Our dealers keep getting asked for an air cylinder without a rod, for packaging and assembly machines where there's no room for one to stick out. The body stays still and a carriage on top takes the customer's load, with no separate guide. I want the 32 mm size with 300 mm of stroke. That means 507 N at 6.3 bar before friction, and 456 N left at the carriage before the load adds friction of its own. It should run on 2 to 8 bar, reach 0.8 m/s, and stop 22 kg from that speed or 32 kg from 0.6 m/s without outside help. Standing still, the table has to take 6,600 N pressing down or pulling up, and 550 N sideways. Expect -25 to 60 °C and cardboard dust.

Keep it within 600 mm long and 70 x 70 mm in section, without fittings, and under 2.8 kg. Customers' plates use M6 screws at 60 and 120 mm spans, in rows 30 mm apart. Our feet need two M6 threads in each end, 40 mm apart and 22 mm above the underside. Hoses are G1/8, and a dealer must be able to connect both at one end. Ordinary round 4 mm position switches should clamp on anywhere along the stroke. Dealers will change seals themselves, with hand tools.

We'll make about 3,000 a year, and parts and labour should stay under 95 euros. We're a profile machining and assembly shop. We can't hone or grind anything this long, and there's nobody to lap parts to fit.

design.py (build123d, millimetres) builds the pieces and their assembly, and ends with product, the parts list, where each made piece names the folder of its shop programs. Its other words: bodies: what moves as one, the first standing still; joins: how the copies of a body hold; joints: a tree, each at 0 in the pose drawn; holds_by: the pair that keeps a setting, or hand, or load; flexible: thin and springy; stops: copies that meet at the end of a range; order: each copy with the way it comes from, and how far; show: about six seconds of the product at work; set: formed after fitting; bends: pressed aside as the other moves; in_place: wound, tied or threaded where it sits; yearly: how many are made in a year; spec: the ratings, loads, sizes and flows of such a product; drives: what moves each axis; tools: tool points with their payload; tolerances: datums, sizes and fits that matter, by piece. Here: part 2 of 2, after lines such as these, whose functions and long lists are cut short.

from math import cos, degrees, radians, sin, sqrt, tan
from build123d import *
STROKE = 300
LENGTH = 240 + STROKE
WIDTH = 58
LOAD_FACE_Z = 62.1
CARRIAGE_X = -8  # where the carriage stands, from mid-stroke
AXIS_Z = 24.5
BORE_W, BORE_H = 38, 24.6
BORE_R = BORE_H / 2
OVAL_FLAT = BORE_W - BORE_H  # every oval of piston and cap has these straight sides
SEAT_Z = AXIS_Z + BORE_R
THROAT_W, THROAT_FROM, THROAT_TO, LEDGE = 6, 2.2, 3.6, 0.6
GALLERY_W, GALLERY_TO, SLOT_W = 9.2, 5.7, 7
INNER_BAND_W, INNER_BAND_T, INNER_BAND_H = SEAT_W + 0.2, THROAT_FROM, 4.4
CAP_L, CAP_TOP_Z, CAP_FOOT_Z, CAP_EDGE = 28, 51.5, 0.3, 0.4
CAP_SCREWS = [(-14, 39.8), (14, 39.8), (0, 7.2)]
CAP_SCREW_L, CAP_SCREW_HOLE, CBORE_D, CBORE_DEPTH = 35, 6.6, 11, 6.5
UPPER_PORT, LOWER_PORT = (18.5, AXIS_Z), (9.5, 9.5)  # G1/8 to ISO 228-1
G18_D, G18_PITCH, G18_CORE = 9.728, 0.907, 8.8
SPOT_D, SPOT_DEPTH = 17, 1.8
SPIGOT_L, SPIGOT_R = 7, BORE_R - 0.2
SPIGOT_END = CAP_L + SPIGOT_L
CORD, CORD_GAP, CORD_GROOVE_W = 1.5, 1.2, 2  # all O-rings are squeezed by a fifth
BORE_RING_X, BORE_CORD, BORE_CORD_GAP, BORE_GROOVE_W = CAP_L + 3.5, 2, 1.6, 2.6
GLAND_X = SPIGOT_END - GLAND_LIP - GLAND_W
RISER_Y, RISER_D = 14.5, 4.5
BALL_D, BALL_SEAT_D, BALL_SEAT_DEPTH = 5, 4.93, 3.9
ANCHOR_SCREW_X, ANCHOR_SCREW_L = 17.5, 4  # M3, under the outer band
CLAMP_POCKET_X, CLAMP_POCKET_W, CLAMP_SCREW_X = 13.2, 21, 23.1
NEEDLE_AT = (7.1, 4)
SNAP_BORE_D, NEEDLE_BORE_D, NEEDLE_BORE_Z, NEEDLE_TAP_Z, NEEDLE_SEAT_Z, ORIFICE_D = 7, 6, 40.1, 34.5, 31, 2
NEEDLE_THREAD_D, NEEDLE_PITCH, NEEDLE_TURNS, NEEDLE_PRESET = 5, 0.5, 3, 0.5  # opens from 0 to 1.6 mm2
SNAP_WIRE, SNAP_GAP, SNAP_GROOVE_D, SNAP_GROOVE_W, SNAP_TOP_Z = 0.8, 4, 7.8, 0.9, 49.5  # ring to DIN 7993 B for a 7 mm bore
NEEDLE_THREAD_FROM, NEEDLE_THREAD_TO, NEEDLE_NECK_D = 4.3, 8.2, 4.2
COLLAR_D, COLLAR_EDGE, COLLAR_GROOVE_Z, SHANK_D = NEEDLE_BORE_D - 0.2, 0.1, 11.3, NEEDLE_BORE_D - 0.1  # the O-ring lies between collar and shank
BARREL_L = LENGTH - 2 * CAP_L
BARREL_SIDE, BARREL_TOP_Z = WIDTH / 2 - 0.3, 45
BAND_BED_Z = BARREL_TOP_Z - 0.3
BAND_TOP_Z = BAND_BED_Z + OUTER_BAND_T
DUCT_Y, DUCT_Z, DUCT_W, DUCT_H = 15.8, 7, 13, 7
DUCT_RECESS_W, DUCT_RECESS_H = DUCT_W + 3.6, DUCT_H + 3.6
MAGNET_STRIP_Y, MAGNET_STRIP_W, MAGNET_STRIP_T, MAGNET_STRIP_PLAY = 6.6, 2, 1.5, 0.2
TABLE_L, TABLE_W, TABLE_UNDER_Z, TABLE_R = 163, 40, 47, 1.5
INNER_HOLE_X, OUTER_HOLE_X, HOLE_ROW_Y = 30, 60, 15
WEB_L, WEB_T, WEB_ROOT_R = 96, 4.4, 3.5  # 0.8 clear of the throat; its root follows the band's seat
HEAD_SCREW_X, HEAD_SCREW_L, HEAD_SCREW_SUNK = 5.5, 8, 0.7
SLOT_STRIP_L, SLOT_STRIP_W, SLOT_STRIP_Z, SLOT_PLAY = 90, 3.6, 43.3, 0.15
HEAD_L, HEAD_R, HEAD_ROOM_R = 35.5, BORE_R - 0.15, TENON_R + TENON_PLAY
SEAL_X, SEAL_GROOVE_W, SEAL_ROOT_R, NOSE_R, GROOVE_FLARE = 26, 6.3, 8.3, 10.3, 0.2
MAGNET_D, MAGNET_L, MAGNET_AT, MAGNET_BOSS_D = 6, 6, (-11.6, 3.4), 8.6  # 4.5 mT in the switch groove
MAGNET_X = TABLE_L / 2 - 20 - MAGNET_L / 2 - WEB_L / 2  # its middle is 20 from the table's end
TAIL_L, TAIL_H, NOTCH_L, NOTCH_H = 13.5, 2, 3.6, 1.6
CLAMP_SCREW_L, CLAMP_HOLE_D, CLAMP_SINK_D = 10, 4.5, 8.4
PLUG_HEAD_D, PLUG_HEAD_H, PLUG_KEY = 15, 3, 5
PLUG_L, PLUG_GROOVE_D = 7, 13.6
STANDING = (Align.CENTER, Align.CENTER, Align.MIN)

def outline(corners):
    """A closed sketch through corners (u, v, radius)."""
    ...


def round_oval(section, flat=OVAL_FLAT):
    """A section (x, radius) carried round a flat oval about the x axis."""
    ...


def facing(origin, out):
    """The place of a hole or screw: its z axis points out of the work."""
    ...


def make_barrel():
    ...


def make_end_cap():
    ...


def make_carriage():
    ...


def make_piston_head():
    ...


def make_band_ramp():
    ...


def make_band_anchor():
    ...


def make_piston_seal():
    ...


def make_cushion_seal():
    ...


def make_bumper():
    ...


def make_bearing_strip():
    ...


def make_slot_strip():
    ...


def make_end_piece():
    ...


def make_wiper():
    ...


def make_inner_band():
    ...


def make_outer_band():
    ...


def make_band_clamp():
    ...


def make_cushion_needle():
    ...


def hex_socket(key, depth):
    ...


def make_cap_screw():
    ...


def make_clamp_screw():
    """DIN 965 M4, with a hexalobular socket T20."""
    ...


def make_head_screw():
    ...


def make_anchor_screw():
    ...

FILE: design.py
def make_snap_ring():
    radius = (SNAP_GROOVE_D - SNAP_WIRE) / 2
    with BuildPart() as ring:
        with BuildSketch(Plane.XZ):
            with Locations((radius, -SNAP_WIRE / 2)):
                Circle(SNAP_WIRE / 2)
        revolve(axis=Axis.Z, revolution_arc=360 - degrees(SNAP_GAP / radius))
    return ring.part


def make_port_plug():
    with BuildPart() as plug:
        revolve(Plane.XZ * outline([(0, -PLUG_L, 0), (G18_D / 2 - 0.6, -PLUG_L, 0), (G18_D / 2, 0.6 - PLUG_L, 0), (G18_D / 2, CORD_GAP, 0),
                                    (PLUG_GROOVE_D / 2, CORD_GAP, 0), (PLUG_GROOVE_D / 2, 0, 0), (PLUG_HEAD_D / 2, 0, 0),
                                    (PLUG_HEAD_D / 2, PLUG_HEAD_H, 0.5), (0, PLUG_HEAD_H, 0)]), Axis.Z)
        with Locations((0, 0, PLUG_HEAD_H)):
            add(hex_socket(PLUG_KEY, PLUG_KEY), mode=Mode.SUBTRACT)
    return plug.part


def o_ring(bore):
    with BuildPart() as ring:
        Torus((bore + CORD) / 2, CORD / 2)
    return ring.part


def oval_o_ring(radius, flat, thickness):
    """An O-ring as it lies in an oval groove."""
    with BuildSketch() as cord:
        with Locations((0, radius)):
            Circle(thickness / 2)
    return round_oval(cord.sketch, flat)


def make_plug_ring():
    return o_ring(10)


def make_needle_seal():
    return o_ring(3.5)


def make_bore_ring():
    return oval_o_ring(BORE_R - BORE_CORD_GAP / 2, OVAL_FLAT, BORE_CORD)


def make_duct_ring():
    return oval_o_ring((DUCT_RECESS_H - CORD) / 2, DUCT_W - DUCT_H, CORD)


def make_closure_ball():
    with BuildPart() as ball:
        Sphere(BALL_D / 2)
    return ball.part


def make_piston_magnet():
    with BuildPart() as magnet:
        Cylinder(MAGNET_D / 2, MAGNET_L, align=STANDING)
        chamfer(magnet.edges().filter_by(GeomType.CIRCLE), 0.2)
    return magnet.part


def make_magnet_strip():
    with BuildPart() as strip:
        Box(BARREL_L - 1, MAGNET_STRIP_W, MAGNET_STRIP_T, align=(Align.CENTER, Align.CENTER, Align.MAX))
    return strip.part


# Places. Each end is the other one turned through 180 degrees; the first is the left one.
ENDS = (-1, 1)
CAPS = [Location((-LENGTH / 2, 0, 0)), Location((LENGTH / 2, 0, 0), (0, 0, 180))]
SIDES = [Location((CARRIAGE_X, 0, 0), (0, 0, 180)), Location((CARRIAGE_X, 0, 0))]
HEADS = [side * Pos(WEB_L / 2, 0, AXIS_Z) for side in SIDES]
TABLE_ENDS = [side * Pos(TABLE_L / 2, 0, BARREL_TOP_Z) for side in SIDES]
ANCHOR_Z = SEAT_Z + INNER_BAND_T
NEEDLES = [cap * Pos(*NEEDLE_AT, NEEDLE_SEAT_Z + NEEDLE_PRESET * NEEDLE_PITCH) for cap in CAPS]
PLUGS = [CAPS[0] * facing((x, SPOT_DEPTH - WIDTH / 2, z), (0, -1, 0)) for x, z in (UPPER_PORT, LOWER_PORT)]
BALL_Z = CAP_FOOT_Z + BALL_SEAT_DEPTH - sqrt(BALL_D**2 - RISER_D**2) / 2

if __name__ == "__main__":
    barrel, carriage, inner_band, outer_band = make_barrel(), make_carriage(), make_inner_band(), make_outer_band()
    end_cap, band_clamp, bumper, cushion_seal = make_end_cap(), make_band_clamp(), make_bumper(), make_cushion_seal()
    head, piston_seal, ramp, strip, end_piece = make_piston_head(), make_piston_seal(), make_band_ramp(), make_bearing_strip(), make_end_piece()
    anchor, anchor_screw, slot_strip, wiper = make_band_anchor(), make_anchor_screw(), make_slot_strip(), make_wiper()
    needle, snap_ring, needle_seal = make_cushion_needle(), make_snap_ring(), make_needle_seal()
    cap_screw, clamp_screw, head_screw = make_cap_screw(), make_clamp_screw(), make_head_screw()
    plug, plug_ring, bore_ring, duct_ring = make_port_plug(), make_plug_ring(), make_bore_ring(), make_duct_ring()
    ball, magnet, magnet_strip = make_closure_ball(), make_piston_magnet(), make_magnet_strip()
    assembly = Compound(children=[
        Location((0, 0, 0)) * barrel,  # Barrel-1
        *[Pos(0, side * MAGNET_STRIP_Y, BAND_BED_Z - MAGNET_STRIP_PLAY) * magnet_strip for side in ENDS],  # Magnet strip
        Location((0, 0, SEAT_Z)) * inner_band,  # Inner band-1
        Location((0, 0, BAND_BED_Z)) * outer_band,  # Outer band-1
        *[cap * end_cap for cap in CAPS],  # End cap
        *[cap * facing((CBORE_DEPTH, y, z), (-1, 0, 0)) * cap_screw for cap in CAPS for y, z in CAP_SCREWS],  # Cap screw
        *[cap * Pos(BORE_RING_X, 0, AXIS_Z) * bore_ring for cap in CAPS],  # Bore ring
        *[cap * Pos(CAP_L - CORD_GAP / 2, side * DUCT_Y, DUCT_Z) * duct_ring for cap in CAPS for side in ENDS],  # Duct ring
        *[cap * Pos(GLAND_X, 0, AXIS_Z) * cushion_seal for cap in CAPS],  # Cushion seal
        *[cap * Pos(SPIGOT_END, 0, AXIS_Z) * bumper for cap in CAPS],  # Bumper
        *[cap * Pos(UPPER_PORT[0], RISER_Y, BALL_Z) * ball for cap in CAPS],  # Closure ball
        *[place * needle for place in NEEDLES],  # Cushion needle
        *[place * Pos(0, 0, COLLAR_GROOVE_Z) * needle_seal for place in NEEDLES],  # Needle O-ring
        *[cap * Pos(*NEEDLE_AT, SNAP_TOP_Z) * snap_ring for cap in CAPS],  # Snap ring
        *[cap * Pos(CAP_L, 0, ANCHOR_Z) * anchor for cap in CAPS],  # Band anchor
        *[cap * Pos(ANCHOR_SCREW_X, 0, ANCHOR_Z + NOTCH_H + ANCHOR_SCREW_L) * anchor_screw for cap in CAPS],  # Anchor screw, thread lock
        *[cap * Pos(CLAMP_SCREW_X, 0, BAND_TOP_Z) * band_clamp for cap in CAPS],  # Band clamp
        *[cap * Pos(CLAMP_SCREW_X, 0, CAP_TOP_Z) * clamp_screw for cap in CAPS],  # Clamp screw, thread lock
        *[place * plug for place in PLUGS],  # Port plug
        *[place * Pos(0, 0, CORD_GAP / 2) * plug_ring for place in PLUGS],  # Plug O-ring
        Location((CARRIAGE_X, 0, 0)) * carriage,  # Carriage-1
        *[Pos(CARRIAGE_X, side * HOLE_ROW_Y, BARREL_TOP_Z) * strip for side in ENDS],  # Bearing strip
        *[side * Location((0, SLOT_W / 2 - SLOT_PLAY, SLOT_STRIP_Z), (90, 0, 0)) * slot_strip for side in SIDES],  # Slot strip
        *[place * end_piece for place in TABLE_ENDS],  # End piece
        *[place * Rot(0, 0, -90) * wiper for place in TABLE_ENDS],  # Wiper
        *[place * ramp for place in HEADS],  # Band ramp
        *[place * head for place in HEADS],  # Piston head
        *[place * Pos(SEAL_X, 0, 0) * piston_seal for place in HEADS],  # Piston seal
        *[place * facing((MAGNET_X, *MAGNET_AT), (1, 0, 0)) * magnet for place in HEADS],  # Piston magnet
        *[place * facing((HEAD_SCREW_X, 0, HEAD_SCREW_SUNK - HEAD_R), (0, 0, -1)) * head_screw for place in HEADS],  # Head screw, thread lock
    ])


def both(*names):
    return [f"{name}-{n}" for name in names for n in (1, 2)]


def thread(d, pitch, start, end, male=False):
    return {"male": male, "d": d, "pitch": pitch, "from": list(start), "to": list(end)}


def head_steps(n, end):
    """One piston head is fitted out, and goes onto its tenon."""
    return [
        {"put": [f"Band ramp-{n}"], "from": [end, 0, 0], "travel": 45},
        {"group": f"head {n}", "steps": [
            {"put": [f"Piston head-{n}"]},
            {"put": [f"Piston magnet-{n}"], "from": [-end, 0, 0], "travel": 25},
            {"put": [f"Piston seal-{n}"], "from": [end, 0, 0], "travel": 40}]},
        {"put": [f"@head {n}"], "from": [end, 0, 0], "travel": 45},
        {"put": [f"Head screw, thread lock-{n}"], "from": [0, 0, -1], "travel": 15}]


def cap_steps(n, end):
    """One cap is fitted out, and goes onto the barrel."""
    inward = [-end, 0, 0]
    return [
        {"group": f"cap {n}", "steps": [
            {"put": [f"End cap-{n}"]},
            {"put": [f"Closure ball-{n}"], "from": [0, 0, -1], "travel": 10},
            {"group": f"needle {n}", "steps": [
                {"put": [f"Cushion needle-{n}"]},
                {"put": [f"Needle O-ring-{n}"], "from": [0, 0, -1], "travel": 18}]},  # greased, over a sleeve that covers the thread
            {"put": [f"@needle {n}"], "from": [0, 0, 1], "travel": 30},
            {"put": [f"Snap ring-{n}"], "from": [0, 0, 1], "travel": 10},
            {"put": [f"Cushion seal-{n}"], "from": inward, "travel": 12},
            {"put": [f"Bumper-{n}"], "from": inward, "travel": 10},
            {"put": [f"Bore ring-{n}", f"Duct ring-{2 * n - 1}", f"Duct ring-{2 * n}"], "from": inward, "travel": 15}]},
        {"put": [f"@cap {n}"], "from": [end, 0, 0], "travel": 30},
        {"put": [f"Cap screw-{3 * n - k}" for k in (2, 1, 0)], "from": [end, 0, 0], "travel": 45}]


def end_piece_steps(n, end):
    """One end piece takes its wiper, and snaps into the table."""
    return [
        {"group": f"end piece {n}", "steps": [{"put": [f"End piece-{n}"]}, {"put": [f"Wiper-{n}"], "from": [0, 0, -1], "travel": 12}]},
        {"put": [f"@end piece {n}"], "path": [[end * 30, 0, 0], [0, 0, 25]]}]


def plug_steps(n):
    return [
        {"group": f"plug {n}", "steps": [{"put": [f"Port plug-{n}"]}, {"put": [f"Plug O-ring-{n}"], "from": [0, 1, 0], "travel": 12}]},
        {"put": [f"@plug {n}"], "from": [0, -1, 0], "travel": 15}]


PAIRS = list(zip((1, 2), ENDS))
LEFT_STOP, RIGHT_STOP = -STROKE / 2 - CARRIAGE_X, STROKE / 2 - CARRIAGE_X
NEEDLE_SHUT, NEEDLE_OPEN = -360 * NEEDLE_PRESET, 360 * (NEEDLE_TURNS - NEEDLE_PRESET)
CHAMBER_X = BARREL_L / 2 - SPIGOT_L - 10

# Supply: air at 2 to 8 bar from the user's 5/2 valve to the two open G1/8 ports at the back of the right cap; there is nothing electric.
# Upper port - cross drilling - cushion well - right chamber. Lower port - rear duct - riser of the left cap - its well - left chamber.
# Over the last 20 mm the spigot shuts the well, and the air leaves by bypass and needle.
product = {
    "name": "Pneumatic rodless cylinder, 32 mm bore, 300 mm stroke",
    "yearly": 3000,
    "pieces": {
        "Barrel": {"folder": "barrel", "material": "aluminium 6063-T6", "finish": "anodised aluminium"},
        "End cap": {"folder": "end_cap", "material": "aluminium 6061-T6", "finish": "anodised aluminium", "threads": [
            thread(NEEDLE_THREAD_D, NEEDLE_PITCH, (*NEEDLE_AT, NEEDLE_BORE_Z), (*NEEDLE_AT, NEEDLE_TAP_Z))]},
        "Carriage": {"folder": "carriage", "material": "aluminium 6061-T6", "finish": "anodised aluminium"},
        "Piston head": {"folder": "piston_head", "material": "acetal (POM)", "finish": "#d9d6b4 plastic"},
        "Band ramp": {"folder": "band_ramp", "material": "acetal (POM)", "finish": "#d9d6b4 plastic"},
        "End piece": {"folder": "end_piece", "material": "acetal (POM)", "finish": "black plastic"},
        "Bearing strip": {"folder": "bearing_strip", "material": "acetal (POM)", "finish": "black plastic"},
        "Slot strip": {"folder": "slot_strip", "material": "acetal (POM)", "finish": "black plastic"},
        "Wiper": {"folder": "wiper", "material": "TPU", "finish": "black rubber"},
        "Piston seal": {"folder": "piston_seal", "material": "TPU", "finish": "black rubber"},
        "Cushion seal": {"folder": "cushion_seal", "material": "TPU", "finish": "black rubber"},
        "Bumper": {"folder": "bumper", "material": "TPU", "finish": "black rubber"},
        "Inner band": {"folder": "inner_band", "material": "TPU", "finish": "#2a62d4 plastic", "set": True},  # extruded straight; fitting bows and stretches it, elastically
        "Outer band": {"folder": "outer_band", "material": "stainless spring steel 301", "finish": "stainless steel", "flexible": True},
        "Band clamp": {"folder": "band_clamp", "material": "aluminium A380", "finish": "aluminium"},
        "Band anchor": {"folder": "band_anchor", "material": "zinc", "finish": "zinc"},
        "Cushion needle": {"folder": "cushion_needle", "material": "brass C360", "finish": "nickel", "threads": [
            thread(NEEDLE_THREAD_D, NEEDLE_PITCH, (0, 0, NEEDLE_THREAD_FROM), (0, 0, NEEDLE_THREAD_TO), male=True)]},
        "Snap ring": {"bought": "round-wire snap ring DIN 7993 B 7", "material": "spring steel", "finish": "blackened steel", "grams": 0.07, "flexible": True},
        "Cap screw": {"bought": f"ISO4762 M6x{CAP_SCREW_L}", "finish": "zinc steel"},
        "Clamp screw, thread lock": {"bought": f"countersunk screw DIN 965 M4x{CLAMP_SCREW_L}, hexalobular T20", "material": "steel", "finish": "zinc steel", "grams": 1.1,
                                     "threads": [thread(4, 0.7, (0, 0, -2.2), (0, 0, -CLAMP_SCREW_L), male=True)]},
        "Anchor screw, thread lock": {"bought": f"ISO4026 M3x{ANCHOR_SCREW_L}", "finish": "zinc steel"},
        "Head screw, thread lock": {"bought": f"ISO10642 M3x{HEAD_SCREW_L}", "finish": "zinc steel"},
        "Port plug": {"bought": "blanking plug G1/8 with hexagon socket", "material": "brass", "finish": "nickel", "grams": 7,
                      "threads": [thread(G18_D, G18_PITCH, (0, 0, 0), (0, 0, -PLUG_L), male=True)]},
        "Plug O-ring": {"bought": "ORING 10x1.5", "material": "rubber NBR"},
        "Needle O-ring": {"bought": "ORING 3.5x1.5", "material": "rubber NBR"},
        "Bore ring": {"bought": f"polyurethane O-ring 29 x {BORE_CORD}, laid oval", "material": "TPU", "finish": "black rubber", "grams": 0.37},
        "Duct ring": {"bought": f"polyurethane O-ring 11.5 x {CORD}, laid oval", "material": "TPU", "finish": "black rubber", "grams": 0.1},
        "Closure ball": {"bought": f"BALL {BALL_D}"},
        "Piston magnet": {"bought": f"MAGNET {MAGNET_D}x{MAGNET_L}"},
        "Magnet strip": {"bought": f"self-adhesive magnetic strip {MAGNET_STRIP_W} x {MAGNET_STRIP_T}, rubber-bonded ferrite",
                         "material": "rubber", "finish": "black rubber", "grams": 5.2},  # ferrite powder in rubber
    },
    "bodies": {
        "frame": ["Barrel-1", *both("End cap")],
        "carriage": ["Carriage-1", *both("Bearing strip", "Slot strip", "End piece", "Wiper", "Band ramp", "Piston head", "Piston seal", "Piston magnet",
                                         "Head screw, thread lock")],
        **{f"needle {n}": [f"Cushion needle-{n}", f"Needle O-ring-{n}"] for n in (1, 2)},
    },
    "joins": [
        *[[f"Magnet strip-{n}", "Barrel-1", "glue"] for n in (1, 2)],
        *[[f"Closure ball-{n}", f"End cap-{n}", "press"] for n in (1, 2)],
        *[[f"{name}-{n}", f"End cap-{n}", "snap"] for name in ("Snap ring", "Bumper") for n in (1, 2)],
        *[[f"End piece-{n}", "Carriage-1", "snap"] for n in (1, 2)],
        *[[copy, "Carriage-1", "press"] for copy in both("Bearing strip", "Slot strip")],
    ],
    "joints": [
        {"name": "stroke", "type": "slide", "on": "frame", "moves": "carriage", "at": [CARRIAGE_X, 0, AXIS_Z], "axis": [1, 0, 0], "range": [LEFT_STOP, RIGHT_STOP]},
        *[{"name": f"cushion {n}", "type": "screw", "on": "frame", "moves": f"needle {n}", "at": list(place.position), "axis": [0, 0, 1],
           "pitch": NEEDLE_PITCH, "range": [NEEDLE_SHUT, NEEDLE_OPEN], "holds_by": [f"Needle O-ring-{n}", f"End cap-{n}"]} for n, place in zip((1, 2), NEEDLES)],
    ],
    "stops": [
        {"joint": "stroke", "at": LEFT_STOP, "between": ["Piston head-1", "Bumper-1"]},
        {"joint": "stroke", "at": RIGHT_STOP, "between": ["Piston head-2", "Bumper-2"]},
        *[{"joint": f"cushion {n}", "at": at, "between": [f"Cushion needle-{n}", f"{stop}-{n}"]}
          for n in (1, 2) for at, stop in ((NEEDLE_SHUT, "End cap"), (NEEDLE_OPEN, "Snap ring"))],
    ],
    "bends": [
        *[["Inner band-1", copy] for copy in ["Carriage-1", *both("Band ramp", "Piston head", "Piston seal")]],
        *[["Outer band-1", copy] for copy in ["Carriage-1", *both("Band ramp", "End piece", "Wiper")]],
    ],
    "drives": [{"joint": "stroke", "by": ["Barrel-1", "Carriage-1"], "rated": 507, "peak": 644, "speed": 800, "brake": False}],
    "tools": [{"on": "Carriage-1", "at": [CARRIAGE_X, 0, LOAD_FACE_Z], "payload_kg": 32}],  # the cushions stop 32 kg from 0.6 m/s, and 22 kg from 0.8 m/s
    # No bore is smaller than its drawn oval, and no head larger: oval go gauges pass over their whole length, the barrel's after slotting
    "tolerances": {
        "Barrel": {"features": [  # bore and throat are left as the die forms them
            {"at": [0, 0, AXIS_Z - BORE_R], "place": 0.11, "ra": 0.4},
            *[{"at": [0, side * OVAL_FLAT / 2, AXIS_Z], "d": BORE_H, "size": "H12", "ra": 0.4} for side in ENDS],
            *[{"at": [0, side * THROAT_W / 2, SEAT_Z + (THROAT_FROM + THROAT_TO) / 2], "place": 0.11} for side in ENDS]]},
        "Piston head": {"features": [{"at": [SEAL_X / 2, side * OVAL_FLAT / 2, 0], "d": 2 * HEAD_R, "size": "h12"} for side in ENDS]}},
    "order": [
        {"put": ["Barrel-1"]},
        {"put": both("Magnet strip"), "from": [0, 0, 1], "travel": 10},
        {"group": "moving unit", "steps": [
            {"put": ["Carriage-1"]},
            *[{"put": [f"Slot strip-{n}"], "from": [0, side, 0], "travel": 25} for n, side in PAIRS],
            *[{"put": [f"Bearing strip-{n}"], "path": [[0, 0, -4], [0, side * 15, 0]]} for n, side in PAIRS],
            *[step for n, end in PAIRS for step in head_steps(n, end)],
            {"put": ["Inner band-1"], "in_place": "threaded"}]},
        {"put": ["@moving unit"], "from": [-1, 0, 0], "travel": BARREL_L + 30},  # band first, through a lead-in sleeve that guards the seals' lips
        *[{"put": [f"Band anchor-{n}"], "from": [end, 0, 0], "travel": 35} for n, end in PAIRS],
        *[step for n, end in PAIRS for step in cap_steps(n, end)],
        # One end of the inner band is clamped. The carriage is stroked, and the band is drawn taut by its lips, through the open slot,
        # with 14 N: that stretches it by 3.2, and 60 C lengthen it by 2.5. Then the other end is clamped.
        {"put": both("Anchor screw, thread lock"), "from": [0, 0, 1], "travel": 15},
        {"put": ["Outer band-1"], "in_place": "threaded"},
        *[step for n, end in PAIRS for step in end_piece_steps(n, end)],
        {"put": both("Band clamp"), "from": [0, 0, 1], "travel": 20},
        {"put": both("Clamp screw, thread lock"), "from": [0, 0, 1], "travel": 25},
        *[step for n in (1, 2) for step in plug_steps(n)],
    ],
    "show": [
        {"move": {"stroke": RIGHT_STOP}, "seconds": 1.2},
        {"move": {"stroke": LEFT_STOP}, "seconds": 1.8},
        {"move": {"stroke": RIGHT_STOP}, "seconds": 1.8},
        {"move": {"stroke": 0}, "seconds": 1.2},
    ],
    "spec": {
        "size": [LENGTH, WIDTH, LOAD_FACE_Z],  # without the plugs' heads
        "grams": 2320,
        "celsius": [-25, 60],
        "mates": [["End cap-2", "G1/8"], ["End cap-1", "M6"], ["Carriage-1", "M6"]],
        "work": [{"drive": "stroke", "by": "fluid", "out": "stroke", "travel": STROKE, "newtons": 456, "rated": 507}],  # seals take 25 N, bands and wipers 15; a load's friction on the guide comes on top
        "loads": [{"in": "Barrel-1", "bar": 8},  # a hard cushion stop raises this to 26 bar over the last millimetres
                  {"on": "Carriage-1", "newtons": 6600, "way": [0, 0, -1]}, {"on": "Carriage-1", "newtons": 6600, "way": [0, 0, 1]},
                  {"on": "Carriage-1", "newtons": 550, "way": [0, 1, 0]}],
        "flows": [{"of": "air", "bar": 8, "in": [LENGTH / 2 - x, WIDTH / 2 - SPOT_DEPTH - 2, z], "out": [end * CHAMBER_X, 0, AXIS_Z], "bore": 4}
                  for (x, z), end in ((UPPER_PORT, 1), (LOWER_PORT, -1))],
    },
}
